Subject: New air drill for our garage range

Hello,

We sell workshop tools to garages and small metal shops, and we have a gap for a reversible pistol-grip air drill with a 13 mm chuck and a side handle. Customers drill steel brackets and chassis parts with it, run hole saws, and then have to back out a bit that has jammed. We expect to sell 6,000 a year. It is a middle-priced tool: not throwaway, not for a production line.

It has to hold straight-shank bits from 1.5 to 13 mm. At 6.3 bar we want a free speed between 400 and 600 rpm and at least 20 N m at stall. Shop air can rise to 7 bar. Hose plugs are 1/4-18 NPT male.

People work under cars and inside frames, so keep it under 270 mm long with the chuck shut, and under 2.3 kg with the side handle on. The right thumb must be able to change the direction while the hand stays on the grip. The trigger should need no more than 30 N, even at 7 bar, and the tool must stop when it is let go.

The side handle must set at any angle round the tool, stay put when the drill stalls, and come off for tight places. Exhaust air must not blow at the user's face or at the work, and it should be muffled. Garages top up the grease themselves and won't strip the tool to do it. Expect oily gloves, metal dust, drops, and tools dragged about by the hose.

Our factory and its regular suppliers cover the usual trades: sand, die and investment casting, forging, pressing, powder metal, machining, gear cutting, heat treatment, grinding, moulding, plating and painting, plus catalogue parts.

Please send us a proposal.

Regards,
Product manager, workshop tools

**Design reasoning**

**Torque from a motor that fits in the hand**

The brief sets 20 N m at stall and about 500 rpm running free, from 6.3 bar. A jammed bit brings the tool to full stall in either direction, so stall is the load case for everything between motor and chuck. The second case is 7 bar in every passage that feeds the motor.

A vane motor suits this: it is small, it stalls without harm, and it reverses when its two ports are swapped. I draw a 22.5 mm rotor in a 26.6 mm bore, set 2.0 mm off centre. A vane then stands out by 4.0 mm at most. Over 34 mm of length the air pushes with 4.0 × 34 × 0.63 = 86 N at a radius of 13.3 mm, or 1.14 N m. Leakage, friction and a poor starting position take their share, so I count on 0.8 N m, and on 15,000 rpm running free.

That needs a reduction of about 30. One planetary stage can't give it: with a 9-tooth sun of module 0.5 the ring would need some 270 teeth and be 135 mm across. A slower motor with one stage of 6.67 : 1 would need 4.6 times the torque, so a cylinder 157 mm long in the same section. Even with a stage saved, the drill would be about 330 mm long against a limit of 270. So there are two stages: 9 and 51 teeth of module 0.5, then 13 and 47 of module 0.6. (1 + 51/9) × (1 + 47/13) = 30.8, which gives 490 rpm. 0.8 N m becomes 24.6, or about 23 N m after gear losses. I size the drive for 24. At 7 bar the stall rises to 23 × 7 / 6.3 = 26 N m, which adds at most 7% to the stresses below.

**One clamped stack**

Everything behind the chuck sits in a line: two 6201 bearings, output ring gear, spacer, the carrier's 6201, first ring gear, spacer, and the motor between its end plates. A steel gear case of 42 mm screws into the housing on M37 × 1 and clamps all 126 mm of it against the housing's floor. At 50 N m, with friction of 0.15 giving an effective arm of 5.5 mm, that is about 9 kN. A 0.8 mm seam stays open between case and housing, so the stack takes the force and not the shoulder.

At stall the output ring gear is pushed round with 24 × 47/60 = 18.8 N m. I don't want to trust friction alone, so a set screw with a 4 mm dog keys each ring. At 15 mm radius the front dog sees 1.25 kN, or 100 MPa in shear. The ring's slot is open in front, so the clamping force never reaches the dog. Take the screw out and its hole is a grease port.

Air leaks past the front rotor bearing and would blow the grease out through the gears. Grooves in the rear spacer lead it round the stack to a 3 mm hole in the housing's far side.

**Two controls in one bore**

Throttle and reverse could be two valves, each with its own bore and cross passages in the casting. I put one inside the other. A zinc reverse valve turns in a brass bushing under the motor, and the trigger's stem slides through its middle. The thumb lever is cast onto the valve and swings 64° between the ends of its slot, on the left side where the right thumb lies. At either end it stands about 7 mm out of the grip.

The stem's head shuts with the pressure, so air and spring both close it. This fixes the trigger force. The O-ring seals on a circle of about 6.2 mm: 0.63 × 30 = 19 N, plus 4.7 N of spring, makes 24 N; at 7 bar it is 26 N. Fully open after 4 mm, the 2.5 mm neck leaves a ring in the 5.2 mm throat with the area of a 4.6 mm bore.

**The housing and its air**

Supply air climbs the back of the grip. Exhaust runs round the cylinder, down the front of the grip, through a 10 mm foam pad and out of the foot, away from face and work. Both ducts run straight up the raked grip, but the two feeds from valve to motor begin and end inside the casting, where no slide reaches. A pressure die casting would need them drilled and plugged, so I choose gravity die casting in A356 round a sand core, then bore and tap it. At 6,000 a year that is a sensible die. Pressure is no issue: 7 bar in the 12.4 mm supply bore puts 2 MPa into a 2 mm wall.

**Chuck and side handle**

With oily gloves a hand-tightened chuck depends on how well the user can grip its sleeve. A key adds leverage and a gear step, and most shops own one, so I take a keyed three-jaw chuck with a 6 mm key pilot. A toothed nut drives three jaws along bores at 15°; 23 mm of travel takes them from 1.3 to 13.2 mm. The chuck screws onto a 3/8-24 UNF spindle. In reverse it would unscrew itself, so a left-hand M5 screw locks it from inside; its hold against a full stall in reverse is still to be worked out. That screw hollows the spindle's thread, which sees about 250 MPa in shear at 24 N m; 42CrMo4 at 30 HRC yields in shear at about 430 MPa. The thread's notch, the pull of the tightened chuck and repeated stalls aren't in that sum and must be added before release.

Held by the pistol grip alone, a stall pulls with 24 / 0.075 = 320 N at the hand, so the side handle matters. With it off for tight places, one hand has to take that pull. This stays open: the buyer must say whether such work can be kept to small bits, or the drive needs a clutch. Threaded bosses on the housing would allow only a few angles. A slit band on the round gear case allows all of them. An M5 screw with 4 kN and friction of 0.1 holds 2π × 0.1 × 4,000 × 0.021 = 53 N m. If that screw worked loose on a plain case, the band could slide back 38 mm, until the grip meets the trigger. So the case has a collar of 45 mm close behind the band, whose bore of 42.1 mm can't pass it.

**Making the rest**

Case, inlet, chuck sleeve and handle core are turned from bar. Rotor, planets, carrier and cylinder are case-hardened 16MnCr5, ground where they run; the hobbed wheels need a neck or an open end for the hob. Spacers, end plates, the first ring gear and the nut halves are powder metal, shaped to press along one axis. The output ring gear carries more, so it is broached from 16MnCr5. The band is investment cast. Trigger, diffuser and grip are moulded. Bearings, pins, O-rings, standard screws, wave washer and shim are bought.

Assembly starts with the valve: bushing, reverse valve with stem, cross pin, spring, trigger. The motor is built as a cartridge, its rear shim picked for 0.04 mm at the plate, and slides in with a ball as key. The gear case is loaded from behind, its set screws fitted, and screwed home. Pad, diffuser and inlet close the foot. The chuck goes on with a pin holding the spindle, and its lock screw goes in through the open jaws. Band and handle come last.

**Against the brief**

- Bits of 1.5 to 13 mm: met as drawn, 1.3 to 13.2 mm. The 0.2 mm at each end is little more than the scatter I expect, so first chucks get gauged.
- Free speed: 490 rpm by calculation; to be tested.
- Stall torque: 23 N m by calculation; to be tested. The rotor's sealing gap is 0.05 mm, and play of the motor in its bore can add 0.04, which costs power.
- 7 bar: the housing's stresses are low; each tool gets a leak test. The thin wall between inlet seat and exhaust duct, 2 mm or 1.6 if the core wanders, lies outside the inlet's O-ring and holds only exhaust air. A little air also leaks at the reverse valve's hub.
- 1/4-18 NPT: to be tested; the thread is cut on its taper, which must be gauged on the first piece.
- Length: met, 238 mm against 270. Mass: met, 2.0 kg against 2.3 with the side handle on.
- Reverse by right thumb: met; feel in gloves to be tested. Backing out a jammed bit: open until the chuck screw's hold is worked out.
- Trigger: 26 N at 7 bar by calculation, and it shuts by itself; to be tested.
- Side handle: any angle and removable, met; the pull on one hand with it off stays open. Holding at stall: 53 against 26 N m at 7 bar by calculation, to be tested oily. The collar keeps a loose band away from the trigger. Forward, where the band comes off over the chuck, only friction holds it, and a loose one can slide 18 mm and touch the turning sleeve, so it is moved with the air off. That doesn't help if the screw works loose while drilling, which stays a risk on this side; the instructions ask for the screw to be checked before work. That isn't enough for release: the band needs a catch in front or a self-locking screw, and neither is in the model yet.
- Exhaust direction: met, though a little leaked air leaves by the vent in the housing's side. Muffling: to be tested.
- Grease without stripping: met, but the side handle's band covers the front set screw and has to be moved first, and both screws go back with fresh threadlocker.
- Drops and hose pulls: to be tested. So is metal dust: the 6201 bearings are sealed, but the lever's slot and the trigger are open to it.
- Price: not costed.

The hardest-worked gear is the second sun. I estimate 1,400 MPa on its flanks at stall, and repeated stalls on the bench must confirm it.

design.py (build123d, millimetres) builds the pieces and their assembly, and ends with product, the parts list, where each made piece names the folder of its shop programs. Its other words: bodies: what moves as one, the first standing still; joins: how the copies of a body hold; joints: a tree, each at 0 in the pose drawn; holds_by: the pair that keeps a setting, or hand, or load; stops: copies that meet at the end of a range; couples: gears, screws, belts and cables; followers: pushed along until they touch; springs: their two ends; order: each copy with the way it comes from, and how far; show: about six seconds of the product at work; stands: false if it is held, hung or bolted down; comes_out: pulls right out; planet: wheels on a carrier; yearly: how many are made in a year; spec: the ratings, loads, sizes and flows of such a product. Part 1 of 2:

FILE: design.py
"""Reversible 13 mm air drill: vane motor, two planetary stages, keyed chuck and side handle."""
from functools import cache
from math import acos, cos, degrees, dist, pi, radians, sin, sqrt, tan

from build123d import *


# Names in _X are places along the drive, from the housing's front face; the chuck lies toward -x.
# Round pieces stand along their own z, which points to the back; their own x points down.
# A profile lists (diameter, z) or (diameter, z, corner): "C" is a chamfer, "R" a radius.
AXIS_HEIGHT = 124
SLIP = 0.04  # play of a sliding or locating fit, off the shaft
TIGHT = 0.06  # interference of a press fit between made metal pieces

# Bearings: bore, outside, width
SMALL, LARGE = (6, 19, 6), (12, 32, 10)  # 626-ZZ, shielded, and 6201-2RS, sealed
SMALL_RELIEF, LARGE_RELIEF = 15, 26  # faces bear on the outer ring only

# Gears. A stage is (module, sun teeth, ring teeth); 51/9 + 1 and 47/13 + 1 give 30.8 : 1, so 490 rpm from 15,000
STAGE1, STAGE2 = (0.5, 9, 51), (0.6, 13, 47)
SHIFT, BACKLASH, PRESSURE_ANGLE = 0.2, 0.04, 25
TOPPING = 0.15  # of a module, off the suns' tips, which leaves them a land of 0.4 module or more
RING_L, PLANET_L = 16.5, 9.7
PIN_D, PIN_L, PIN_TIGHT = {STAGE1: 4, STAGE2: 5}, 16, 0.02  # hardened pins, m6
BUSH_D, BUSH_L, REAMED = {STAGE1: 5, STAGE2: 6}, 9.6, 0.03  # the planets run on floating bronze bushes, in grease; bores are so much over size
FLANGE_D, FLANGE_L, SHOULDER_D, SHOULDER_L = {STAGE1: 24, STAGE2: 26}, 6, 17, 0.5
SPACER_L, SPACER_HOLE, SPACER_RECESS = 5.5, 10.5, 0.5
DOG_HOLE, DOG_Z, PIN_LOCK_DEPTH = 4.3, SHOULDER_L + FLANGE_L / 2, 5  # each ring gear's slot for its set screw, and the hole in the spindle's flange
DOG_SLOT_Z = DOG_Z + 0.7  # the slot is open in front and runs on past the dog, so the ring moves with the clamped stack
# Air that leaks from the motor leaves by grooves in the rear spacer, the room behind the gear case's end and a hole in the housing's far side
BLEEDS, BLEED_W, BLEED_DEPTH, BLEED_X, BLEED_D = 3, 4, 1, 12, 3

# Motor: 0.8 N m at stall at 6.3 bar, which is 23 N m at the chuck
MOTOR_D, CYLINDER_L, PLATE_L = 34, 34, 9
PACK_D = MOTOR_D - 0.015  # cylinder and plates are ground to it; the housing's H7 bore lines them up within 0.04
ROTOR_D, CYLINDER_BORE, END_GAP, SEAL_GAP = 22.5, 26.6, 0.04, 0.05
OFFSET = (CYLINDER_BORE - ROTOR_D) / 2 - SEAL_GAP
HUB_D, PLATE_HOLE, WEB = 7.5, 7.7, 2.6
VANES, VANE_T, VANE_H, VANE_END_H, SLOT_W, SLOT_ROOT = 5, 1.5, 7.1, 4.8, 1.6, 4
# A wave washer under the front bearing's free outer ring draws the rotor forward, the way the air pushes it, and takes up both
# bearings' play; a shim under the rear outer ring is then picked to give END_GAP at the rear plate.
WAVE_L, SHIM_L = 0.5, 0.2
DOWEL_D, DOWEL_L, DOWEL_R, DOWEL_DEPTH, DOWEL_ROOM = 2.5, 12, 14, 7, 2.6  # pressed into the cylinder, free in the plates
BALL_D, BALL_R, BALL_X, BALL_GROOVE_X = 3, 16.35, 15.7, 17.7  # keys the front plate in a groove at the top of the housing's bore
FEED_X, FEED_Y, FEED_SIZE, FEED_W, FEED_DEPTH = 52, 4.5, (6, 5.4), 4, 6.5  # cored passages from the valve, and the cylinder's ports
FEED_PATH = [(MOTOR_D / 2 + 1, FEED_Y), (12, FEED_Y), (8.5, 9.5), (3.8, 12.3)]
KICK_R, KICK_W, KICK_DEPTH, KICK_ANGLES = 6, 1.8, 1, (30, 135)  # grooves that lift the vanes; they reach the one that seals beyond the feed port
KICK_FEED = [(8.5, FEED_Y), (13, FEED_Y)]  # middle and end of their feed from the port's mouth; it crosses the vanes aslant, so none drops in
GALLERY_X, GALLERY_L, GALLERY_D = 34, 11, 38  # exhaust passage round the cylinder
EXHAUST_X, EXHAUST_W = GALLERY_X + GALLERY_L / 2, 5

# Gear case, and the stack that it clamps, from the front
CASE_X, CASE_D, NOSE_D, NOSE_FLATS, NOSE_L, NOSE_WALL, NOSE_HOLE = -66, 42, 40, 38, 10.5, 2.5, 18
CASE_THREAD, CASE_PITCH, SPIGOT_L, SEAM = 37, 1, 9.5, 0.8  # M37 x 1; the seam stays open, so that the stack takes the load
BEARING_X = CASE_X + NOSE_WALL
RING2_X = BEARING_X + 2 * LARGE[2]
MIDDLE_X = RING2_X + RING_L + SPACER_L
RING1_X = MIDDLE_X + LARGE[2]
PLATE_X = RING1_X + RING_L + SPACER_L
CYLINDER_X = PLATE_X + PLATE_L
REAR_PLATE_X = CYLINDER_X + CYLINDER_L
FLOOR_X = REAR_PLATE_X + PLATE_L
SET_SCREW_X = (RING2_X + DOG_Z, RING1_X + DOG_Z)  # they key the ring gears from the far side; their holes take fresh grease
SET_SCREW_D, SET_SCREW_PITCH, SET_SCREW_L, SET_SCREW_DOG = 6, 0.5, 6, (4, 1.7)  # M6 x 0.5; its shoulder stays clear of the ring
SET_SCREW_HEAD, SET_SCREW_RIM, SET_SCREW_SUNK, SET_SCREW_NECK = 8, 0.2, 0.5, 2.1  # a 90 degree head seats in the case, below the band's bore
SET_SCREW_KEY, SET_SCREW_SOCKET = 3, 2  # across flats, and deep

# Chuck, 1.5 to 13 mm; its own origin is the point where the jaws' axes meet
APEX_X, CHUCK_TURN = -139, 172
JAW_ANGLE, JAW_BORE, JAW_TIP_Z, JAW_END_Z = 15, 7.5, -2.5, 44
GRIP_MIN, GRIP_MAX, LEAD_IN = 1.3, 13.2, 1  # it shuts and opens 0.2 beyond its rating; the jaws' tips are bevelled at 30 degrees
JAW_TRAVEL = (GRIP_MAX - GRIP_MIN) / 2 / sin(radians(JAW_ANGLE))
LEAD, THREAD_W, THREAD_Z = 2.5, 1.25, 41  # the nut's conical square thread
BLUNT, BLUNT_D = 60, 10.5  # degrees cut off each end of that thread, and the cutter
CREST, TOOTH_H, JAW_GAP = 1.5, 0.9, 1.5  # the jaws' teeth; crests measured from the jaw's axis
BODY_D, BODY_BORE, BODY_NOSE_Z, BODY_FLOOR_Z, BODY_BACK_Z = 31, 13.5, 13, 49, 72.5
GROOVE_D, GROOVE_Z = 22, (39, 48)
KEY_D, KEY_Z, KEY_DEPTH, KEY_MOUTH = 6, 27.5, 5.5, 7.5  # for the standard key with a 6 mm pilot; the key is an accessory
NUT_D, NUT_Z, NUT_TEETH = 39, (33.2, 51.5), 28
NUT_GAP = [(BODY_D / 2, 34.9), (20.4, 36.5)]  # root line of the key teeth; it ends in a flat
SLEEVE_D, SLEEVE_Z, WAIST_Z, WAIST_D = 42, (38.5, 70.5), (46.5, 57.5), 40.8
LAND_D = SLEEVE_D - 0.3  # as turned; the knurl raises it to SLEEVE_D
KNURLS = [(40.5, WAIST_Z[0]), (WAIST_Z[1], 66)]  # the sleeve's two knurled lands, drawn smooth
SPINDLE_THREAD, SPINDLE_PITCH, SPINDLE_X = 9.525, 25.4 / 24, -80  # 3/8-24 UNF
LOCK_D, LOCK_L, LOCK_PITCH = 5, 16, 0.8  # left-hand screw
WASHER_L = BEARING_X - APEX_X - BODY_BACK_Z

# Side handle, measured down from the drive's axis
BAND_X, BAND_W, BAND_D, BAND_BORE = -42.5, 16, 47, 42.1
STOP_X, STOP_D, STOP_L = BAND_X + BAND_W / 2 + 0.5, 45, 3  # the gear case's collar, which keeps a loose band away from the trigger
GUSSET = 58  # degrees each side of the boss and of the slit over which the band thickens
LUG_Y, SLIT_W = 31.5, 1.5  # the band is slit on the far side
CLAMP_D, CLAMP_PITCH, CLAMP_L, CLAMP_Y, CLAMP_SEAT = 5, 0.8, 16, 26, 6.5  # an M5 screw draws it shut: 4 kN holds 50 N m at any angle
STUD_D, STUD_PITCH, STUD_L, BOSS_END = 12, 1.5, 14, 37  # M12 x 1.5
CORE_D, CORE_Z, CORE_BORE = 18, (BOSS_END, 120), 14  # knurled under the grip
GRIP_Z, RIBS, RIB_PITCH, RIB_FROM = (24, 123.5), 31, 2.3, 31

# Throttle and reverse valve, on one axis under the motor
VALVE_Z, VALVE_BORE, SPOOL_D, VALVE_X, VALVE_END_X = -33, 16, 12.5, 25.5, 60.5
BUSHING_X, PORT_X, PORT_D, VENT_X, VENT_D, CHAMBER_END_X = 37.5, 51.5, 4.3, 43.5, 6, 68.5
VENT_ROOT, VENT_GROOVE, VENT_SLOT, THROAT_D, THROAT_X, SEAT_D = 8.5, 4, 4, 5.2, 48.5, 8
SPOOL_GLAND, SPOOL_GLAND_D, STEM_GLAND = 2.3, 14.9, 1.6  # for the O-rings; the bushing is pressed home on the step to the spool's
NOTCH_W, NOTCH_L = 3, 1.5  # in the bushing, for the key of the press tool that lines up its ports
SWING, LEVER_T, LEVER_L, LEVER_W, PADDLE_W = 32, 6, 25.5, 6.2, 8
CROSS_PIN_X, CROSS_PIN_Z, CROSS_PIN_D, CROSS_PIN_L = 34.5, -26, 2.5, 24
POCKET_END_X, POCKET_W, POCKET_H, ENTRY_H = 32, 17, 21.6, 7.5
TRIGGER_X, TRIGGER_W, TRIGGER_H, TRIGGER_WALL, STROKE = 21.5, 15.8, 20.4, 2, 4
TRIGGER_FACE = [(7.3, TRIGGER_H / 2), (9.3, -3), (9, -TRIGGER_H / 2)]
STEM_D, STEM_X, STEM_HEAD, STEM_SEAL_D, TRIGGER_SCREW_X, STEM_GROOVE_D = 4, 12, 9, 3.6, 15, 3.2
NECK_D, NECK_X, METER_L = 2.5, 45, 3  # a taper from the neck to the lip meters the air over the whole stroke
SPRING_D, SPRING_WIRE, SPRING_SEAT_X, SPRING_FREE = 7, 0.7, 32.5, 13.5  # the trigger takes 24 N to open and 20 N fully in, at 6.3 bar

# Housing. Rows: z, front x, back x, half width, length of the front and of the back rounding
BARREL_D, HEAD_R, HEAD_Z, DRAFT = 42, 21.5, 1, 1
CROWN = [(7, 70), (20, 71.5), (35, 72), (50, 72), (70, 72), (90, 72)]  # angle from the top, back x
ROWS = [*[(HEAD_Z + HEAD_R * cos(radians(a)), 22.5, back, HEAD_R * sin(radians(a)), 4, 14) for a, back in CROWN],
        (-6, 22, 72, 20.6, 4, 14), (-13, 19.5, 72, 17.8, 4, 15), (-20, 18.5, 73, 15.4, 4, 16), (-30, 19.5, 75, 14.5, 4, 17),
        (-38, 20, 78, 14.5, 4, 18), (-46.5, 21, 81, 14.5, 4.5, 18), (-48.5, 22, 81.5, 14.6, 5, 18), (-51, 28.5, 82.3, 14.7, 8, 18),
        (-53, 32.5, 82.8, 14.8, 11, 18), (-56, 35, 83.5, 15, 13, 18), (-63, 36.5, 85.3, 15.3, 14, 18), (-72, 38.5, 87.7, 15.5, 14, 18),
        (-82, 41.5, 90.5, 15.5, 14, 17), (-91, 44.3, 93, 15.5, 14, 16), (-97, 45, 94.8, 16, 14, 15), (-103, 43, 96.5, 16.5, 15, 15),
        (-108, 40.5, 98, 16.8, 16, 15), (-112, 39.5, 99, 17, 16, 15)]
BADGE_AT, BADGE_D, PANEL_AT, PANEL_SIZE, RELIEF = (36.5, 3), 29, (69.5, -94), (29, 7), 0.5
RAKE = 11  # of the foot and the inlet; FOOT's z runs up the inlet, its x to the back
FOOT = Plane((80.5, 0, -102.5), x_dir=(cos(radians(RAKE)), 0, sin(radians(RAKE))), z_dir=(-sin(radians(RAKE)), 0, cos(radians(RAKE))))
SUPPLY_D, SUPPLY_L, DUCT_L = 12.4, 71, 61.5
DIFFUSER_T, DIFFUSER_W, DIFFUSER_ENDS, COLLAR_D, COLLAR_L = 2.5, 27, (-20, -2), 26, 10  # the plate lies sunk in the foot
LIP_OUT, LIP_L = 1.2, 2.5  # round the back of the collar's rim
FOOT_SCREWS, PAD_T = [(-14, -10.5), (-14, 10.5)], 10
INLET_THREAD, INLET_PITCH, INLET_SHANK, INLET_IN, GLAND_D, GLAND_ROOT, GLAND_L = 16, 1.5, 20, 30, 16.5, 14, 2.5  # M16 x 1.5
SPOT_D, SPOT_Z, SPOT_WALL = 22, DIFFUSER_T + 1, 2  # the inlet's machined seat, and the wall between it and the exhaust duct
INLET_HEX, INLET_END, INLET_BORE = 21, -20, 9
NPT_D, NPT_CORE, NPT_TAPER, NPT_PITCH, NPT_L = 13.62, 11.1, 1 / 16, 25.4 / 18, 11  # 1/4-18 NPT (ASME B1.20.1) for the hose plug: major at the mouth, tap drill

SIN, COS = sin(radians(JAW_ANGLE)), cos(radians(JAW_ANGLE))
LOW, HIGH = (Align.CENTER, Align.CENTER, Align.MIN), (Align.CENTER, Align.CENTER, Align.MAX)
CUT = Mode.SUBTRACT


def corners(profile):
    """A profile with its corners worked out, as (diameter, z, radius of the arc that ends there, + if it turns left)."""
    out = []
    for k, (d, z, *corner) in enumerate(profile):
        if not corner:
            out.append((d, z, 0))
            continue
        here, size = Vector(d / 2, z), float(corner[0][1:])
        back, on = ((Vector(p[0] / 2, p[1]) - here).normalized() for p in (profile[k - 1], profile[(k + 1) % len(profile)]))
        radius = size * (corner[0][0] == "R") * (1 if on.cross(back).Z > 0 else -1)
        leg = size / tan(acos(back.dot(on)) / 2) if radius else size
        a, b = here + back * leg, here + on * leg
        out += [(2 * a.X, a.Y, 0), (2 * b.X, b.Y, radius)]
    return out


def half_section(outside, bore=None):
    """The face that a round piece is revolved from; both profiles run the same way along z."""
    points = corners(outside + (bore or [(0, outside[0][1]), (0, outside[-1][1])])[::-1])
    with BuildSketch(Plane.XZ) as section:
        with BuildLine():
            for (d0, z0, _), (d1, z1, radius) in zip(points[-1:] + points, points):
                if radius:
                    RadiusArc((d0 / 2, z0), (d1 / 2, z1), -radius)
                elif dist((d0, z0), (d1, z1)) > 1e-6:
                    Line((d0 / 2, z0), (d1 / 2, z1))
        make_face()
    return section.sketch


def groove(outer, root, z, width):
    return [(outer, z - width / 2), (root, z - width / 2), (root, z + width / 2), (outer, z + width / 2)]


def drilled(d, depth):
    """The room that a drill leaves, from z = 0 down to its point; depth is to the end of its full diameter."""
    with BuildPart() as hole:
        revolve(half_section([(0, -depth - 0.3 * d), (d, -depth), (d, 0)]), Axis.Z)
    return hole.part


def polar(r, angle):
    return r * cos(radians(angle)), r * sin(radians(angle))


def along_x(x, z=0):
    """A round piece's own frame, at x on the drive's axis or z above it."""
    return Plane((x, 0, z), x_dir=(0, 0, -1), z_dir=(1, 0, 0))


# ---------------------------------------------------------------- gears

def sun(stage):
    """A wheel is (module, teeth, shift, tip diameter, root diameter)."""
    module, teeth, _ = stage
    return module, teeth, SHIFT, module * (teeth + 2 + 2 * SHIFT - 2 * TOPPING), module * (teeth - 2.5 + 2 * SHIFT)


def planet(stage):
    module, teeth = stage[0], (stage[2] - stage[1]) // 2
    return module, teeth, -SHIFT, module * (teeth + 2 - 2 * SHIFT), module * (teeth - 2.5 - 2 * SHIFT)


def ring_room(stage):
    """The wheel that would fill the ring gear."""
    module, _, teeth = stage
    return module, teeth, -SHIFT, module * (teeth + 2.5 - 2 * SHIFT), module * (teeth - 2)


def orbit(stage):
    return stage[0] * (stage[1] + stage[2]) / 4


def gear(wheel, backlash=BACKLASH):
    """An involute outline with a tooth on +x."""
    module, teeth, shift, tip, root = wheel
    tip, root, angle = tip / 2, root / 2, radians(PRESSURE_ANGLE)
    base = module * teeth / 2 * cos(angle)
    thick = (pi / 2 + 2 * shift * tan(angle) - backlash / module) / teeth + tan(angle) - angle
    start = max(base, root)
    flank = [(r, degrees(thick - tan(acos(base / r)) + acos(base / r))) for r in (start, (start + tip) / 2, tip)]
    with BuildSketch() as outline:
        with BuildLine():
            for k in range(teeth):
                at, step = 360 * k / teeth, 360 / teeth
                up, down = ([polar(r, at + side * half) for r, half in flank] for side in (-1, 1))
                ThreePointArc(*up)
                Line(up[-1], down[-1])
                ThreePointArc(*down)
                floor = [polar(root, at + flank[0][1]), polar(root, at + step - flank[0][1])] if root < base else []
                Polyline(down[0], *floor, polar(start, at + step - flank[0][1]))
        make_face()
    return outline.sketch


RING_D = LARGE[1] - SLIP


def ring_teeth(stage):
    """The ring gear's hole. On +x it has a tooth or a gap, whichever the planet there needs."""
    return Rot(0, 0, 180 / stage[2] * (planet(stage)[1] + 1)) * gear(ring_room(stage), -BACKLASH)


def ring_blank(stage, stock=0):
    """Without the slot for its set screw."""
    with BuildPart() as ring:
        with BuildSketch(Plane.XY.offset(-stock)):
            Circle(RING_D / 2 + stock)
            add(ring_teeth(stage), mode=CUT)
        extrude(amount=RING_L + 2 * stock)
    return ring.part


def make_ring_gear(stage):
    with BuildPart() as ring:
        add(ring_blank(stage))
        with BuildSketch(Plane.ZX):
            SlotCenterPoint((0, 0), (DOG_SLOT_Z, 0), DOG_HOLE)
        extrude(amount=RING_D, mode=CUT)
    return ring.part


def make_planet(stage):
    with BuildPart() as wheel:
        extrude(gear(planet(stage)), PLANET_L)
        Hole((BUSH_D[stage] + REAMED) / 2)
    return wheel.part


def make_planet_bush(stage):
    with BuildPart() as bush:
        Cylinder(BUSH_D[stage] / 2, BUSH_L, align=LOW)
        Hole((PIN_D[stage] + REAMED) / 2)
    return bush.part


# Spindle and carrier: z = 0 is the shoulder behind their bearings; the flange carries the planets' pins
FLANGE_END = SHOULDER_L + FLANGE_L
JOURNAL_D = LARGE[0] + 0.01  # k6
RELIEF_D, RELIEF_L = 10.6, 2
FLANGES = {stage: [(JOURNAL_D, -RELIEF_L), (RELIEF_D, -RELIEF_L), (RELIEF_D, 0), (SHOULDER_D, 0), (SHOULDER_D, SHOULDER_L), (d, SHOULDER_L, "C0.3"), (d, FLANGE_END, "C0.3")]
           for stage, d in FLANGE_D.items()}
SPINDLE_TIP, JOURNAL_END = SPINDLE_X - RING2_X, BEARING_X - WASHER_L + 0.3 - RING2_X
SPINDLE = [(SPINDLE_THREAD, SPINDLE_TIP, "C0.8"), (SPINDLE_THREAD, JOURNAL_END - 2), (8.1, JOURNAL_END - 2), (8.1, JOURNAL_END), (JOURNAL_D, JOURNAL_END, "C0.5"), *FLANGES[STAGE2]]
LOCK_DEPTH = APEX_X + BODY_FLOOR_Z + LOCK_L - SPINDLE_X + 2
SUN_Z = (-LARGE[2] - SPACER_L - PLANET_L, -LARGE[2] - SPACER_L)
SUN_D, SUN_NECK = sun(STAGE2)[3], sun(STAGE2)[4] - 0.05  # the hob runs out in the neck
CARRIER = [(SUN_D, SUN_Z[0]), (SUN_D, SUN_Z[1]), (SUN_NECK, SUN_Z[1]), (SUN_NECK, -LARGE[2]), (JOURNAL_D, -LARGE[2], "C0.8"), *FLANGES[STAGE1]]


def make_spindle():
    """A 4 mm pin, put in place of the front set screw, enters the hole in the flange's rim and holds the spindle while the chuck goes on or off."""
    with BuildPart() as spindle:
        revolve(half_section(SPINDLE), Axis.Z)
        with Locations(Plane.XY.offset(FLANGE_END)), PolarLocations(orbit(STAGE2), 3):
            Hole((PIN_D[STAGE2] - PIN_TIGHT) / 2, FLANGE_END)
        with Locations(Plane((-FLANGE_D[STAGE2] / 2, 0, DOG_Z), z_dir=(-1, 0, 0))):
            add(drilled(DOG_HOLE, PIN_LOCK_DEPTH), mode=CUT)
        with Locations(Pos(0, 0, SPINDLE_TIP) * Rot(180, 0, 0)):
            Hole(LOCK_D / 2, LOCK_DEPTH)
            add(drilled(LOCK_D - LOCK_PITCH, LOCK_DEPTH + 2), mode=CUT)
    return spindle.part


def make_carrier():
    with BuildPart() as carrier:
        revolve(half_section([(SUN_NECK, SUN_Z[1]), *CARRIER[3:]]), Axis.Z)
        extrude(Pos(0, 0, SUN_Z[0]) * gear(sun(STAGE2)), PLANET_L)
        with Locations(Plane.XY.offset(FLANGE_END)), PolarLocations(orbit(STAGE1), 3):
            Hole((PIN_D[STAGE1] - PIN_TIGHT) / 2, FLANGE_END)
    return carrier.part


def make_spacer(stock=0):
    """Keeps the planets on their pins. The front one bears on the outer ring of the carrier's bearing; the rear one on the motor's plate, clear of its bearing."""
    d, floor = LARGE[1] - 0.15, SPACER_L - SPACER_RECESS
    with BuildPart() as spacer:
        revolve(half_section([(d, -stock), (d, SPACER_L + stock)],
                             [(SPACER_HOLE, -stock), (SPACER_HOLE, floor), (LARGE_RELIEF - 0.2, floor), (LARGE_RELIEF, SPACER_L + stock)]), Axis.Z)
        with BuildSketch(Plane.XY.offset(SPACER_L - BLEED_DEPTH)), PolarLocations(d / 3, BLEEDS):
            Rectangle(d / 2, BLEED_W)
        extrude(amount=BLEED_DEPTH + stock, taper=-8, mode=CUT)
    return spacer.part


CASE_L, STOP_Z = -CASE_X - SEAM, STOP_X - CASE_X

CASE = [(NOSE_D, 0, "R2"), (NOSE_D, NOSE_L), (CASE_D, NOSE_L, "C1"),
        (CASE_D, STOP_Z), (STOP_D, STOP_Z, "C0.5"), (STOP_D, STOP_Z + STOP_L, "C0.5"), (CASE_D, STOP_Z + STOP_L),
        (CASE_D, CASE_L, "C0.2"), (CASE_THREAD - 1.3, CASE_L),
        (CASE_THREAD - 1.3, CASE_L + 2), (CASE_THREAD, CASE_L + 2), (CASE_THREAD, SPIGOT_L - CASE_X, "C0.7")]
CASE_BORE = [(NOSE_HOLE, 0, "C0.3"), (NOSE_HOLE, NOSE_WALL - 0.4), (LARGE_RELIEF, NOSE_WALL - 0.4), (LARGE_RELIEF, NOSE_WALL),
             (LARGE[1], NOSE_WALL), (LARGE[1], SPIGOT_L - CASE_X, "C0.3")]
SET_SCREW_SINK = SET_SCREW_HEAD + 2 * (SET_SCREW_SUNK + SET_SCREW_RIM)

SET_SCREW_ROOM = (SET_SCREW_D + 0.6, SET_SCREW_SUNK + SET_SCREW_NECK - 0.1)  # across and deep: clears the screw's neck


def make_gear_case():
    with BuildPart() as case:
        revolve(half_section(CASE, CASE_BORE), Axis.Z)
        with Locations(*[Plane((0, CASE_D / 2, x - CASE_X), z_dir=(0, 1, 0)) for x in SET_SCREW_X]):
            CounterSinkHole(SET_SCREW_D / 2, SET_SCREW_SINK / 2, CASE_D / 4, 90)
            add(drilled(*SET_SCREW_ROOM), mode=CUT)
        with PolarLocations(NOSE_FLATS / 2, 2):  # spanner flats
            Box(NOSE_D, NOSE_D, NOSE_L, align=(Align.MIN, Align.CENTER, Align.MIN), mode=CUT)
    return case.part


SET_SCREW_Y, SET_SCREW_BLANK = CASE_D / 2 - SET_SCREW_SUNK, SET_SCREW_D - 0.65 * SET_SCREW_PITCH  # the thread is rolled on that diameter
SET_SCREW_THREAD = (SET_SCREW_DOG[1] - SET_SCREW_L, -SET_SCREW_NECK)
SET_SCREW = [(SET_SCREW_DOG[0], -SET_SCREW_L), (SET_SCREW_DOG[0], SET_SCREW_THREAD[0]), (SET_SCREW_D, SET_SCREW_THREAD[0], "C0.3"), (SET_SCREW_D, -SET_SCREW_NECK),
             (SET_SCREW_BLANK, -SET_SCREW_NECK), (SET_SCREW_BLANK, (SET_SCREW_BLANK - SET_SCREW_HEAD) / 2 - SET_SCREW_RIM), (SET_SCREW_HEAD, -SET_SCREW_RIM), (SET_SCREW_HEAD, 0)]


def make_ring_screw():
    """Tightened against the gear case; only the side of its dog meets the ring gear."""
    with BuildPart() as screw:
        revolve(half_section(SET_SCREW), Axis.Z)
        with BuildSketch():
            RegularPolygon(SET_SCREW_KEY / 2, 6, major_radius=False)
        extrude(amount=-SET_SCREW_SOCKET, mode=CUT)
    return screw.part


WASHER = [(SHOULDER_D, 0), (SHOULDER_D, WASHER_L)]
WASHER_BORE = [(LARGE[0] + 0.2, 0), (LARGE[0] + 0.2, WASHER_L)]


def make_washer():
    with BuildPart() as washer:
        revolve(half_section(WASHER, WASHER_BORE), Axis.Z)
    return washer.part


# ---------------------------------------------------------------- motor (z = 0 at the cylinder's front face)

PINION_Z = (-PLATE_L - SPACER_L - PLANET_L, -PLATE_L - SPACER_L)
ROTOR_JOURNAL = SMALL[0] + 0.005  # k5
PINION_D, PINION_NECK = sun(STAGE1)[3], sun(STAGE1)[4] - 0.05  # the hob runs out in the neck
HUB_Z = (-WEB - WAVE_L, CYLINDER_L + WEB + SHIM_L)  # the bearings are pressed against these shoulders
ROTOR = [(PINION_D, PINION_Z[0]), (PINION_D, PINION_Z[1]), (PINION_NECK, PINION_Z[1]), (PINION_NECK, -PLATE_L),
         (ROTOR_JOURNAL, -PLATE_L, "C0.45"), (ROTOR_JOURNAL, HUB_Z[0]), (HUB_D, HUB_Z[0]), (HUB_D, END_GAP), (ROTOR_D, END_GAP), (ROTOR_D, CYLINDER_L - END_GAP),
         (HUB_D, CYLINDER_L - END_GAP), (HUB_D, HUB_Z[1]), (ROTOR_JOURNAL, HUB_Z[1]), (ROTOR_JOURNAL, CYLINDER_L + PLATE_L, "C0.3")]


def make_rotor():
    with BuildPart() as rotor:
        revolve(half_section([(PINION_NECK, PINION_Z[1]), *ROTOR[3:]]), Axis.Z)
        extrude(Pos(0, 0, PINION_Z[0]) * gear(sun(STAGE1)), PLANET_L)
        with PolarLocations(SLOT_ROOT, VANES):
            Box(ROTOR_D, SLOT_W, CYLINDER_L, align=(Align.MIN, Align.CENTER, Align.MIN), mode=CUT)
    return rotor.part


VANE_L = CYLINDER_L - 0.12
VANE = [(-VANE_L / 2, 0), (-VANE_L / 2, -VANE_END_H), (-VANE_L / 4, -VANE_H), (VANE_L / 4, -VANE_H), (VANE_L / 2, -VANE_END_H), (VANE_L / 2, 0)]


def make_vane():
    """The sealing edge lies on the x axis; the cut corners let air under the vane."""
    with BuildPart() as vane:
        with BuildSketch():
            Polygon(*VANE, align=None)
        extrude(amount=VANE_T / 2, both=True)
    return vane.part


def vane_reach(angle):
    """From the rotor's axis to a vane's edge, when a corner of it touches the bore."""
    across = abs(OFFSET * sin(radians(angle))) + VANE_T / 2
    return sqrt((CYLINDER_BORE / 2) ** 2 - across ** 2) - OFFSET * cos(radians(angle))


def make_cylinder():
    with BuildPart() as cylinder:
        revolve(half_section([(PACK_D, 0), (PACK_D, CYLINDER_L, "C0.3")]), Axis.Z)
        with Locations((-OFFSET, 0)):
            Hole(CYLINDER_BORE / 2)
        with BuildSketch(Plane.XY.offset(CYLINDER_L)):  # a feed port each side of the sealing line
            for a, b in zip(FEED_PATH, FEED_PATH[1:]):
                SlotCenterPoint((Vector(a) + Vector(b)) / 2, b, FEED_W)
            mirror(about=Plane.XZ)
        extrude(amount=-FEED_DEPTH, mode=CUT)
        with BuildSketch(Plane.YZ), Locations((0, EXHAUST_X - CYLINDER_X)):  # the exhaust port opposite
            SlotOverall(GALLERY_L, EXHAUST_W, rotation=90)
        extrude(amount=-MOTOR_D, mode=CUT)
        with Locations(Pos(DOWEL_R, 0, CYLINDER_L), Pos(DOWEL_R, 0) * Rot(180, 0, 0)):
            add(drilled(DOWEL_D - PIN_TIGHT, DOWEL_DEPTH + 1), mode=CUT)
    return cylinder.part


def plate_blank(rear, stock=0):
    """z = 0 is the face that the rotor runs against; the far edge is bevelled to find the housing's bore."""
    d, seat, bevel = PACK_D + 2 * stock, SMALL[1] - 2 * stock, 0.6
    with BuildPart() as plate:
        revolve(half_section([(d, -stock), (d, PLATE_L - bevel), (PACK_D - 0.2, PLATE_L - bevel), (PACK_D - 0.2 - 2 * (bevel + stock), PLATE_L + stock)],
                             [(PLATE_HOLE, -stock), (PLATE_HOLE, WEB + stock), (seat, WEB + stock), (seat, PLATE_L + stock)]), Axis.Z)
        with Locations((DOWEL_R, 0)):
            Hole(DOWEL_ROOM / 2)
        if rear:
            with BuildSketch(Plane.XY.offset(-0.2)):  # from each feed port to the roots of the slots
                SlotArc(Edge.make_circle(KICK_R, Plane.XY, *KICK_ANGLES), KICK_W)
                SlotCenterPoint(*KICK_FEED, KICK_W - 0.2)
                mirror(about=Plane.XZ)
            extrude(amount=KICK_DEPTH + 0.2, taper=8, mode=CUT)
    return plate.part


BALL_HOLE, BALL_DEPTH = BALL_D + 0.1, 1.5


def make_end_plate(rear):
    with BuildPart() as plate:
        add(plate_blank(rear))
        if not rear:
            with Locations(Plane((-PACK_D / 2, 0, CYLINDER_X - BALL_X), z_dir=(-1, 0, 0))):
                add(drilled(BALL_HOLE, BALL_DEPTH), mode=CUT)
    return plate.part


# ---------------------------------------------------------------- chuck

JAW_PLANE = Plane.XY.rotated((0, JAW_ANGLE, 0))
BODY = [(18.5, BODY_NOSE_Z, "R1"), (BODY_D, 19, "R2"), (BODY_D, GROOVE_Z[0]), (GROOVE_D, GROOVE_Z[0]), (GROOVE_D, GROOVE_Z[1]), (BODY_D, GROOVE_Z[1]),
        (BODY_D, SLEEVE_Z[1] - 0.5, "C0.3"), (21, SLEEVE_Z[1] - 0.5), (21, BODY_BACK_Z, "C0.5")]
TAPPED_Z, BODY_STEP_Z, HEAD_ROOM = 57, 39, 9.8
BODY_INSIDE = [(BODY_BORE, BODY_NOSE_Z), (BODY_BORE, BODY_STEP_Z), (HEAD_ROOM, BODY_STEP_Z), (HEAD_ROOM, BODY_FLOOR_Z), (LOCK_D + 0.5, BODY_FLOOR_Z),
               (LOCK_D + 0.5, TAPPED_Z - 3), (8.5, TAPPED_Z - 2), (8.5, TAPPED_Z), (SPINDLE_THREAD, TAPPED_Z), (SPINDLE_THREAD, BODY_BACK_Z)]


def make_chuck_body():
    with BuildPart() as body:
        revolve(half_section(BODY, BODY_INSIDE), Axis.Z)
        with PolarLocations(0, 3), Locations(JAW_PLANE):
            Cylinder(JAW_BORE / 2, BODY_BACK_Z + 5, align=LOW, mode=CUT)
        with PolarLocations(BODY_D / 2, 3, 60), Locations(Plane.YZ.shift_origin((0, 0, KEY_Z))):
            add(drilled(KEY_D, KEY_DEPTH), mode=CUT)
            Cone(0, KEY_MOUTH / 2, KEY_MOUTH / 2, align=HIGH, mode=CUT)
    return body.part


def cone_d(z, out):
    """The diameter at z of the cone that lies so far outside the jaws' axes."""
    return 2 * (z * SIN + out) / COS


THREAD_ROOT, THREAD_MINOR = CREST + 0.3, CREST - TOOTH_H + 0.25
JAW_D, JAW_PITCH = JAW_BORE - SLIP, LEAD / COS
NUT_SEAT = (GROOVE_Z[0] + 0.1, GROOVE_Z[1] - 0.1)
TEETH_Z = NUT_SEAT[0] - JAW_TRAVEL * COS - 0.06  # this shoulder of the open jaws meets the nut
HELIX = degrees(LEAD / pi / cone_d(THREAD_Z, CREST))  # the teeth lean with the nut's thread


def jaw_gaps(k):
    """The run-out and the gaps of jaw k as (root diameter, from, to); the three jaws differ by a third of the lead."""
    middles = [z for n in range(-15, 3) if TEETH_Z - 0.4 < (z := THREAD_Z + LEAD * (n + 0.5 + k / 3)) < JAW_END_Z + 0.4]
    return [(cone_d(TEETH_Z, CREST), TEETH_Z, TEETH_Z + JAW_GAP),
            *[(cone_d(z, CREST - TOOTH_H), z - JAW_GAP / 2, z + JAW_GAP / 2 if z < JAW_END_Z - JAW_GAP else JAW_END_Z + 0.7) for z in middles]]


def make_jaw(k):
    """As it lies in the shut chuck, on the +x side."""
    with BuildPart() as spaces:  # behind the jaw, over its crests and between its teeth
        revolve(half_section([(SLEEVE_D, TEETH_Z), (SLEEVE_D, JAW_END_Z + 2)],
                             [(cone_d(z, CREST), z) for z in (TEETH_Z, JAW_END_Z)] + [(0, JAW_END_Z), (0, JAW_END_Z + 2)]), Axis.Z)
        for root, a, b in jaw_gaps(k):
            revolve(half_section([(SLEEVE_D, a), (SLEEVE_D, b)], [(root, a), (root, b)]), Axis.Z)
    with BuildPart() as jaw:
        with BuildSketch(Plane.XY.offset(JAW_TIP_Z)):  # gripping land between flanks of 120 degrees
            Polygon(polar(GRIP_MIN, 60), polar(GRIP_MIN, -60), polar(40, -60), polar(40, 60), align=None)
        extrude(amount=JAW_END_Z + 1 - JAW_TIP_Z)
        with Locations(JAW_PLANE):
            Cylinder(JAW_D / 2, 3 * JAW_END_Z, mode=Mode.INTERSECT)
        split(bisect_by=Plane((GRIP_MIN / 2, 0, JAW_TIP_Z + LEAD_IN), z_dir=(cos(radians(30)), 0, sin(radians(30)))))
        add(spaces.part.rotate(Axis((0, 0, THREAD_Z), (1, 0, 0)), HELIX), mode=CUT)
    return jaw.part


NUT_SKIRT, NUT_RIM = BODY_D + 0.15, SLEEVE_D - 0.4
NUT_BORE = [(NUT_SKIRT, NUT_Z[0]), (NUT_SKIRT, NUT_SEAT[0]), *[(cone_d(z, THREAD_MINOR), z) for z in NUT_SEAT], (NUT_SKIRT, NUT_SEAT[1]), (NUT_SKIRT, NUT_Z[1])]


def thread_root(angle):
    """Radius and z of the middle of the nut's right-hand thread, so many degrees on from THREAD_Z."""
    z = THREAD_Z + LEAD * angle / 360
    return cone_d(z, THREAD_ROOT) / 2, z


def thread_groove(angle):
    r, z = thread_root(angle)
    return Wire.make_polygon([(*polar(r - depth, angle), z + way * THREAD_W / 2) for depth, way in ((0, -1), (0, 1), (2, 1), (2, -1))])


def thread_turns(side):
    """The angles at which the thread crosses the middle of a half."""
    return [a for n in range(-2, 5) if NUT_SEAT[0] - 1 < thread_root(a := 360 * n + 90 * (1 - side))[1] < NUT_SEAT[1] + 1]


def thread_ends():
    """Where the thread runs out of the nut's faces it is cut back to a blunt start: (z, radius, from angle, to angle)."""
    ends = [(z, 360 * (z + way * THREAD_W / 2 - THREAD_Z) / LEAD, way) for z, way in zip(NUT_SEAT, (1, -1))]
    return [(z, thread_root(at)[0] + 0.25, *sorted((at % 360, at % 360 + way * BLUNT))) for z, at, way in ends]


def nut_blank(side, stock=0):
    """The half toward +x (side 1) or -x (side -1), without its thread; pressed in halves rather than broken in two"""
    (r0, z0), (r1, z1) = NUT_GAP
    seat = NUT_D + TIGHT + 2 * stock
    with BuildPart() as gap:  # between two of the teeth that the key turns
        with BuildSketch(Plane((r0 - (r1 - r0) / 10, 0, z0 - (z1 - z0) / 10), x_dir=(0, 1, 0), z_dir=(1, 0, 0))):
            Polygon((-0.35, 0), (-2.25, -4), (2.25, -4), (0.35, 0), align=None)
        extrude(amount=1.3 * dist(*NUT_GAP), dir=(r1 - r0, 0, z1 - z0))
        split(bisect_by=Plane.XY.offset(z1), keep=Keep.BOTTOM)
    with BuildPart() as nut:
        revolve(half_section([(BODY_D + 2, NUT_Z[0]), (NUT_RIM - 0.6, NUT_Z[0] + 1.5), (NUT_RIM, NUT_Z[0] + 1.5), (NUT_RIM, SLEEVE_Z[0]),
                              (seat, SLEEVE_Z[0]), (seat, NUT_Z[1])], NUT_BORE), Axis.Z)
        split(bisect_by=Plane.YZ, keep=Keep.TOP if side > 0 else Keep.BOTTOM)
        with PolarLocations(0, NUT_TEETH):
            add(gap.part, mode=CUT)
    return nut.part


def make_nut_half(side):
    with BuildPart() as nut:
        add(nut_blank(side))
        for middle in thread_turns(side):
            add(Solid.make_loft([thread_groove(middle + a) for a in range(-96, 97, 16)]), mode=CUT)
        for z, r, *angles in thread_ends() if side < 0 else []:
            with BuildSketch(Plane.XY.offset(z)):
                SlotArc(Edge.make_circle(r - BLUNT_D / 2, Plane.XY, *angles), BLUNT_D)
            extrude(amount=THREAD_W / 2 - 0.05, both=True, mode=CUT)
    return nut.part


ROOM_Z = JAW_END_Z + JAW_TRAVEL * COS + 0.5  # clear of the open jaws
SLEEVE = [(LAND_D, SLEEVE_Z[0], "C0.3"), (LAND_D, WAIST_Z[0]), (WAIST_D, WAIST_Z[0] + 1.5), (WAIST_D, WAIST_Z[1] - 1.5),
          (LAND_D, WAIST_Z[1]), (LAND_D, SLEEVE_Z[1], "R3")]
SLEEVE_BORE = [(NUT_D, SLEEVE_Z[0], "C0.3"), (NUT_D, ROOM_Z), (BODY_D + 0.1, ROOM_Z), (BODY_D + 0.1, SLEEVE_Z[1], "C0.3")]


def make_sleeve():
    with BuildPart() as sleeve:
        revolve(half_section(SLEEVE, SLEEVE_BORE), Axis.Z)
    return sleeve.part


# ---------------------------------------------------------------- side handle

def band_blank(bore):
    """The band as cast, without its slit and holes; the boss lies on +x and the lug on +y."""
    r = BAND_D / 2
    foot, lug = ((r - reach * cos(radians(GUSSET))) / sin(radians(GUSSET)) for reach in (r, LUG_Y))
    with BuildPart() as band:
        with BuildSketch() as outline:
            with BuildLine():
                ring = ThreePointArc(polar(r, 90 + GUSSET), (-r, 0), polar(r, -GUSSET))
                Polyline(ring @ 1, (r, -foot), (r, foot), (lug, LUG_Y), (-lug, LUG_Y), ring @ 0)
            make_face()
            fillet(outline.vertices().group_by(Axis.X)[-1] + outline.vertices().group_by(Axis.Y)[-1], 3)
        extrude(amount=BAND_W / 2, both=True)
        fillet(band.edges().filter_by(Plane.XY).filter_by(lambda edge: abs(edge.center().Z) > 1), 0.8)
        with Locations(Plane.YZ.offset(CASE_D / 3)):
            Cylinder(BAND_W / 2 - 0.2, BOSS_END - CASE_D / 3, align=LOW)
        Hole(bore / 2)
    return band.part


CLAMP_HOLE, CLAMP_HEAD_ROOM = 5.5, 9


def make_band():
    with BuildPart() as band:
        add(band_blank(BAND_BORE))
        with Locations(Plane.YZ.offset(BOSS_END)):
            Hole(STUD_D / 2, BOSS_END)
        Box(SLIT_W, 2 * LUG_Y, BAND_W, align=(Align.CENTER, Align.MIN, Align.CENTER), mode=CUT)
        with Locations(Plane((-CLAMP_SEAT, CLAMP_Y, 0), z_dir=(-1, 0, 0))):
            Cylinder(CLAMP_HEAD_ROOM / 2, CLAMP_L, align=LOW, mode=CUT)
            Cylinder(CLAMP_HOLE / 2, CLAMP_SEAT, align=HIGH, mode=CUT)
            Hole(CLAMP_D / 2)
    return band.part


CORE = [(STUD_D, BOSS_END - STUD_L, "C1.2"), *groove(STUD_D, STUD_D - 2, BOSS_END - 1.25, 2.5)[:3], (CORE_D, BOSS_END, "C0.5"), (CORE_D, CORE_Z[1], "C1")]
CORE_DEPTH = CORE_Z[1] - CORE_Z[0] - 10


def make_handle_core():
    """Its shoulder seats on the band's boss; the stud ends short of the gear case."""
    with BuildPart() as core:
        revolve(half_section(CORE), Axis.Z)
        with Locations((0, 0, CORE_Z[1])):
            add(drilled(CORE_BORE, CORE_DEPTH), mode=CUT)
    return core.part


def belly(z):
    """The grip's diameter over its ribs."""
    return 27.7 - (z - 74) ** 2 / 380


GRIP_BORE = [(CORE_D + 0.4, GRIP_Z[0]), (CORE_D - 0.8, GRIP_Z[0] + 2), (CORE_D - 0.8, CORE_Z[1]), (0, CORE_Z[1])]


def grip_blank():
    """The grip without its bore."""
    top, end = GRIP_Z
    with BuildPart() as grip:
        with BuildSketch(Plane.XZ):
            with BuildLine():
                bead = ThreePointArc((11.2, top), (12.3, top + 3), (belly(top + 6) / 2, top + 6))
                body = ThreePointArc(bead @ 1, (belly(74) / 2, 74), (belly(end - 13) / 2, end - 13))
                flare = TangentArc(body @ 1, (13.6, end - 4.2), tangent=body % 1)
                rim = ThreePointArc(flare @ 1, (14.3, end - 1.9), (12.3, end))
                Polyline(rim @ 1, (0, end), (0, top), bead @ 0)
            make_face()
            with Locations(*[(belly(z) / 2 + 0.1, z) for z in (RIB_FROM + k * RIB_PITCH for k in range(RIBS))]):
                Circle(0.75, mode=CUT)
        revolve(axis=Axis.Z)
    return grip.part


def make_grip():
    with BuildPart() as grip:
        add(grip_blank())
        revolve(half_section(GRIP_BORE), Axis.Z, mode=CUT)
    return grip.part


# ---------------------------------------------------------------- valve (z is the place along the drive)

BUSHING_END_X = VALVE_END_X - SPOOL_GLAND
BUSHING = [(VALVE_BORE + TIGHT, BUSHING_X, "C0.2"), (VALVE_BORE + TIGHT, BUSHING_END_X, "C0.2")]
BUSHING_BORE = [(SPOOL_D + 0.04, BUSHING_X, "C0.4"), (SPOOL_D + 0.04, BUSHING_END_X)]  # closes in to size when it is pressed in
BUSHING_HOLES = [(180 + side * angle, z, d) for side in (-1, 1) for angle, z, d in ((SWING, PORT_X, PORT_D), (90, VENT_X, VENT_D))]

def make_bushing():
    """Two ports lead to the motor, two vents to the exhaust."""
    with BuildPart() as bushing:
        revolve(half_section(BUSHING, BUSHING_BORE), Axis.Z)
        for angle, z, d in BUSHING_HOLES:
            with Locations(Plane((0, 0, z), z_dir=polar(1, angle))):
                Cylinder(d / 2, VALVE_BORE, align=LOW, mode=CUT)
        with Locations((0, 0, BUSHING_X)):
            Box(VALVE_BORE, NOTCH_W, NOTCH_L, align=(Align.MIN, Align.CENTER, Align.MIN), mode=CUT)
    return bushing.part

PIN_GROOVE_D, PIN_GROOVE_X, PIN_GROOVE_W = 2 * (CROSS_PIN_Z - VALVE_Z) - CROSS_PIN_D - 0.5, CROSS_PIN_X - 0.1, 3.15  # clear of the spring pin, which is 2.9 across where it is free
HUB_END_X = BUSHING_X - 0.2
SPOOL = [(VALVE_BORE - 0.2, VALVE_X + LEVER_W), *groove(VALVE_BORE - 0.3, PIN_GROOVE_D, PIN_GROOVE_X, PIN_GROOVE_W), (VALVE_BORE - 0.4, HUB_END_X), (SPOOL_D - SLIP, HUB_END_X),
         *groove(SPOOL_D - SLIP, VENT_ROOT, VENT_X, VENT_GROOVE), (SPOOL_D - SLIP, VALVE_END_X, "C0.4")]
SPOOL_PORTS = (180 - 2 * SWING, 180 + 2 * SWING)
SPOOL_BORE = [(STEM_D, VALVE_X + LEVER_W), (STEM_D, THROAT_X - 0.3 * (THROAT_D - STEM_D)), (THROAT_D, THROAT_X), (THROAT_D, VALVE_END_X - (SEAT_D - THROAT_D) / 2), (SEAT_D, VALVE_END_X)]
SPRING_SEAT = [(SPRING_D + 1.1, VALVE_X), (SPRING_D + 0.7, SPRING_SEAT_X)]


def lever():
    """Hub and thumb lever as cast; the lever points to -y."""
    with BuildPart() as hub:
        with BuildSketch(Plane.XY.offset(VALVE_X + LEVER_W)):
            Circle((VALVE_BORE - 0.1) / 2)
            SlotCenterPoint((0, -LEVER_L / 2), (0, LEVER_T / 2 - LEVER_L), LEVER_T)
        extrude(amount=-LEVER_W, taper=DRAFT)
        with BuildSketch(Plane.XY.offset(VALVE_X + LEVER_W / 2)), Locations((0, LEVER_T / 2 - LEVER_L)):  # paddle for the thumb
            Circle(LEVER_T / 2 - 0.2)
        extrude(amount=PADDLE_W / 2, both=True, taper=DRAFT)
    return hub.part


def make_reverse_valve():
    with BuildPart() as valve:
        add(lever())
        revolve(half_section(SPOOL, SPOOL_BORE), Axis.Z)
        revolve(half_section(SPRING_SEAT), Axis.Z, mode=CUT)
        with Locations((0, 0, VALVE_X)):
            Cylinder(STEM_D / 2, LEVER_W, align=LOW, mode=CUT)
        with Locations(*[Plane((0, 0, PORT_X), z_dir=polar(1, a)) for a in SPOOL_PORTS]):  # lever up feeds the near side: clockwise; down, the far side
            Cylinder(PORT_D / 2, SPOOL_D, align=LOW, mode=CUT)
        with BuildSketch(Plane.YZ.offset(-VENT_ROOT / 2)):  # the slot between them vents the idle side into the groove
            SlotCenterPoint((0, (VENT_X + VENT_GROOVE / 2 + PORT_X) / 2), (0, PORT_X), VENT_SLOT)
        extrude(amount=-SPOOL_D, mode=CUT)
    return valve.part


STEM_RING_X, SHANK_D, LIP_D = VALVE_END_X - STEM_GLAND / 2, STEM_D - SLIP, THROAT_D - 0.1  # the lip reaches past the O-ring's middle and keeps it
LIP_X = VALVE_END_X - STEM_GLAND - 0.6
NECK = [(SHANK_D, NECK_X - 0.6), (NECK_D, NECK_X), (NECK_D, LIP_X - METER_L), (LIP_D, LIP_X)]
STEM = [(SHANK_D, STEM_X, "C0.4"), *groove(SHANK_D, STEM_GROOVE_D, TRIGGER_SCREW_X, 3.1), *NECK,
        *groove(LIP_D, STEM_SEAL_D, STEM_RING_X, STEM_GLAND)[:3], (STEM_HEAD, VALVE_END_X), (STEM_HEAD, VALVE_END_X + 2, "C0.4")]


def make_stem():
    with BuildPart() as stem:
        revolve(half_section(STEM), Axis.Z)
    return stem.part


def trigger_blank():
    """The trigger without the hole for its set screw."""
    face = [(-z, x) for x, z in TRIGGER_FACE]
    with BuildPart() as trigger:
        with BuildSketch(Plane.XY.offset(TRIGGER_X)):
            RectangleRounded(TRIGGER_H, TRIGGER_W, 3)
        extrude(amount=-TRIGGER_X, taper=DRAFT)
        with BuildSketch(Plane.XZ):
            with BuildLine():
                hollow = ThreePointArc(*face)
                Polyline(hollow @ 0, (face[0][0], -1), (face[-1][0], -1), hollow @ 1)
            make_face()
        extrude(amount=TRIGGER_W, both=True, mode=CUT)
        fillet(trigger.faces().sort_by(Axis.Z)[0].edges(), 1.5)
        with BuildSketch(Plane.XY.offset(TRIGGER_X)):
            RectangleRounded(TRIGGER_H - 2 * TRIGGER_WALL, TRIGGER_W - 2 * TRIGGER_WALL, 1)
        extrude(amount=STEM_X - 0.5 - TRIGGER_X, taper=DRAFT, mode=CUT)
        with BuildSketch(Plane.XY.offset(STEM_X - 1)):  # rib for the set screw
            Rectangle(TRIGGER_H / 2 - 1, 6.2, align=(Align.MIN, Align.CENTER))
        extrude(amount=TRIGGER_SCREW_X - STEM_X + 4, taper=DRAFT)
        revolve(half_section([(SPRING_D + 1.2, STEM_X - 1), (SPRING_D + 0.8, TRIGGER_X)]), Axis.Z)
        revolve(half_section([(STEM_D, STEM_X), (STEM_D + 0.2, TRIGGER_X)]), Axis.Z, mode=CUT)
    return trigger.part


def make_trigger():
    with BuildPart() as trigger:
        add(trigger_blank())
        with Locations(Plane.YZ.shift_origin((0, 0, TRIGGER_SCREW_X))):
            Cylinder(1.5, TRIGGER_H, align=LOW, mode=CUT)
    return trigger.part


def make_spring():
    """A coil spring, drawn as a tube of its fitted length"""
    with BuildPart() as spring:
        Cylinder(SPRING_D / 2, SPRING_SEAT_X - TRIGGER_X, align=LOW)
        Hole(SPRING_D / 2 - SPRING_WIRE)
    return spring.part


# ---------------------------------------------------------------- housing and foot

def slice_of(z, front, back, half, nose, tail):
    """A level section of the housing; it leans in from the parting by the draft."""
    lean, full = half * tan(radians(DRAFT)), 0.58
    with BuildLine(Plane.XY.offset(z)) as line:
        for y in (half, -half):
            Bezier((front, 0), (front + lean, full * y), (front + (1 - full) * nose, y), (front + nose, y))
            Line((front + nose, y), (back - tail, y))
            Bezier((back - tail, y), (back - (1 - full) * tail, y), (back - lean, full * y), (back, 0))
    return line.wire()


def even(rows, count=56):
    """Rows at even steps, on curves that pass through the given ones without overshoot."""
    steps = [dist(a[:4], b[:4]) for a, b in zip(rows, rows[1:])]
    rates = [[(v - u) / h for u, v in zip(a, b)] for a, b, h in zip(rows, rows[1:], steps)]
    slopes = [rates[0], *([2 * p * q / (p + q) if p * q > 0 else 0 for p, q in zip(a, b)] for a, b in zip(rates, rates[1:])), rates[-1]]
    for i in range(count):
        s, k = i * sum(steps) / (count - 1), 0
        while k < len(steps) - 1 and s > steps[k]:
            s, k = s - steps[k], k + 1
        t, h = s / steps[k], steps[k]
        yield [(1 - t) ** 2 * ((1 + 2 * t) * a + t * h * p) + t * t * ((3 - 2 * t) * b + (t - 1) * h * q)
               for a, b, p, q in zip(rows[k], rows[k + 1], slopes[k], slopes[k + 1])]


def pistol(inset=0):
    return Solid.make_loft([slice_of(z, front, back, half - inset, nose, tail) for z, front, back, half, nose, tail in even(ROWS)])


@cache
def housing_outside():
    side = Plane.XZ.offset(POCKET_W / 2 - 3)
    stop = LEVER_T / 2 / cos(radians(SWING))
    with BuildPart() as panel:  # the sunk oval above the foot
        with BuildSketch(Plane.XZ.offset(8)), Locations(PANEL_AT):
            SlotOverall(*PANEL_SIZE, rotation=RAKE)
        extrude(amount=12)
        add(pistol(RELIEF), mode=CUT)
    with BuildPart() as seat:  # the round seat for a badge
        with BuildSketch(side), Locations(BADGE_AT):
            Circle(BADGE_D / 2 + 0.3)
        extrude(amount=HEAD_R, taper=DRAFT)
        with Locations(along_x(0, HEAD_Z)):
            Cylinder(HEAD_R + RELIEF, FLOOR_X, align=LOW, mode=Mode.INTERSECT)
    with BuildPart() as housing:
        add(pistol())
        split(bisect_by=FOOT)
        revolve(along_x(0) * half_section([(BARREL_D, 0, "C0.5"), (BARREL_D, GALLERY_X), (GALLERY_D, GALLERY_X + 3)]), Axis.X)
        add(seat.part)
        add(panel.part, mode=CUT)
        with BuildSketch(Plane((VALVE_X - 0.5, 0, VALVE_Z), x_dir=(0, 1, 0), z_dir=(1, 0, 0))):  # the lever's slot: its ends are the stops
            reach = stop + LEVER_L * tan(radians(SWING))
            Polygon((0, -stop), (0, stop), (-LEVER_L, reach), (-LEVER_L, -reach), align=None)
        extrude(amount=POCKET_END_X - VALVE_X + 0.5, mode=CUT)
        with BuildSketch(side), Locations((VALVE_X - 4, VALVE_Z)):  # the lever's way in
            Rectangle(12, ENTRY_H - 0.3)
        extrude(amount=12, taper=-DRAFT, mode=CUT)
    return housing.part


def front_core():
    """Trigger pocket, supply chamber, the two feed passages and the recess behind the rotor, as cast."""
    with BuildPart() as core:
        with BuildSketch(along_x(POCKET_END_X, VALVE_Z)):
            RectangleRounded(POCKET_H, POCKET_W, 2)
        extrude(amount=-POCKET_END_X - 1, taper=-DRAFT)
        revolve(along_x(0, VALVE_Z) * half_section([(SPOOL_D, VALVE_END_X), (SPOOL_D - 0.8, CHAMBER_END_X, "R2")]), Axis((0, 0, VALVE_Z), (1, 0, 0)))
        revolve(along_x(0) * half_section([(SMALL_RELIEF, FLOOR_X), (SMALL_RELIEF - 1, FLOOR_X + 4, "R1.5")]), Axis.X)
        with BuildSketch(Plane.XY.offset(VALVE_Z + 3)), Locations((FEED_X, -FEED_Y), (FEED_X, FEED_Y)):
            RectangleRounded(*FEED_SIZE, 2)
        extrude(amount=-VALVE_Z - MOTOR_D / 2 + 1)
    return core.part
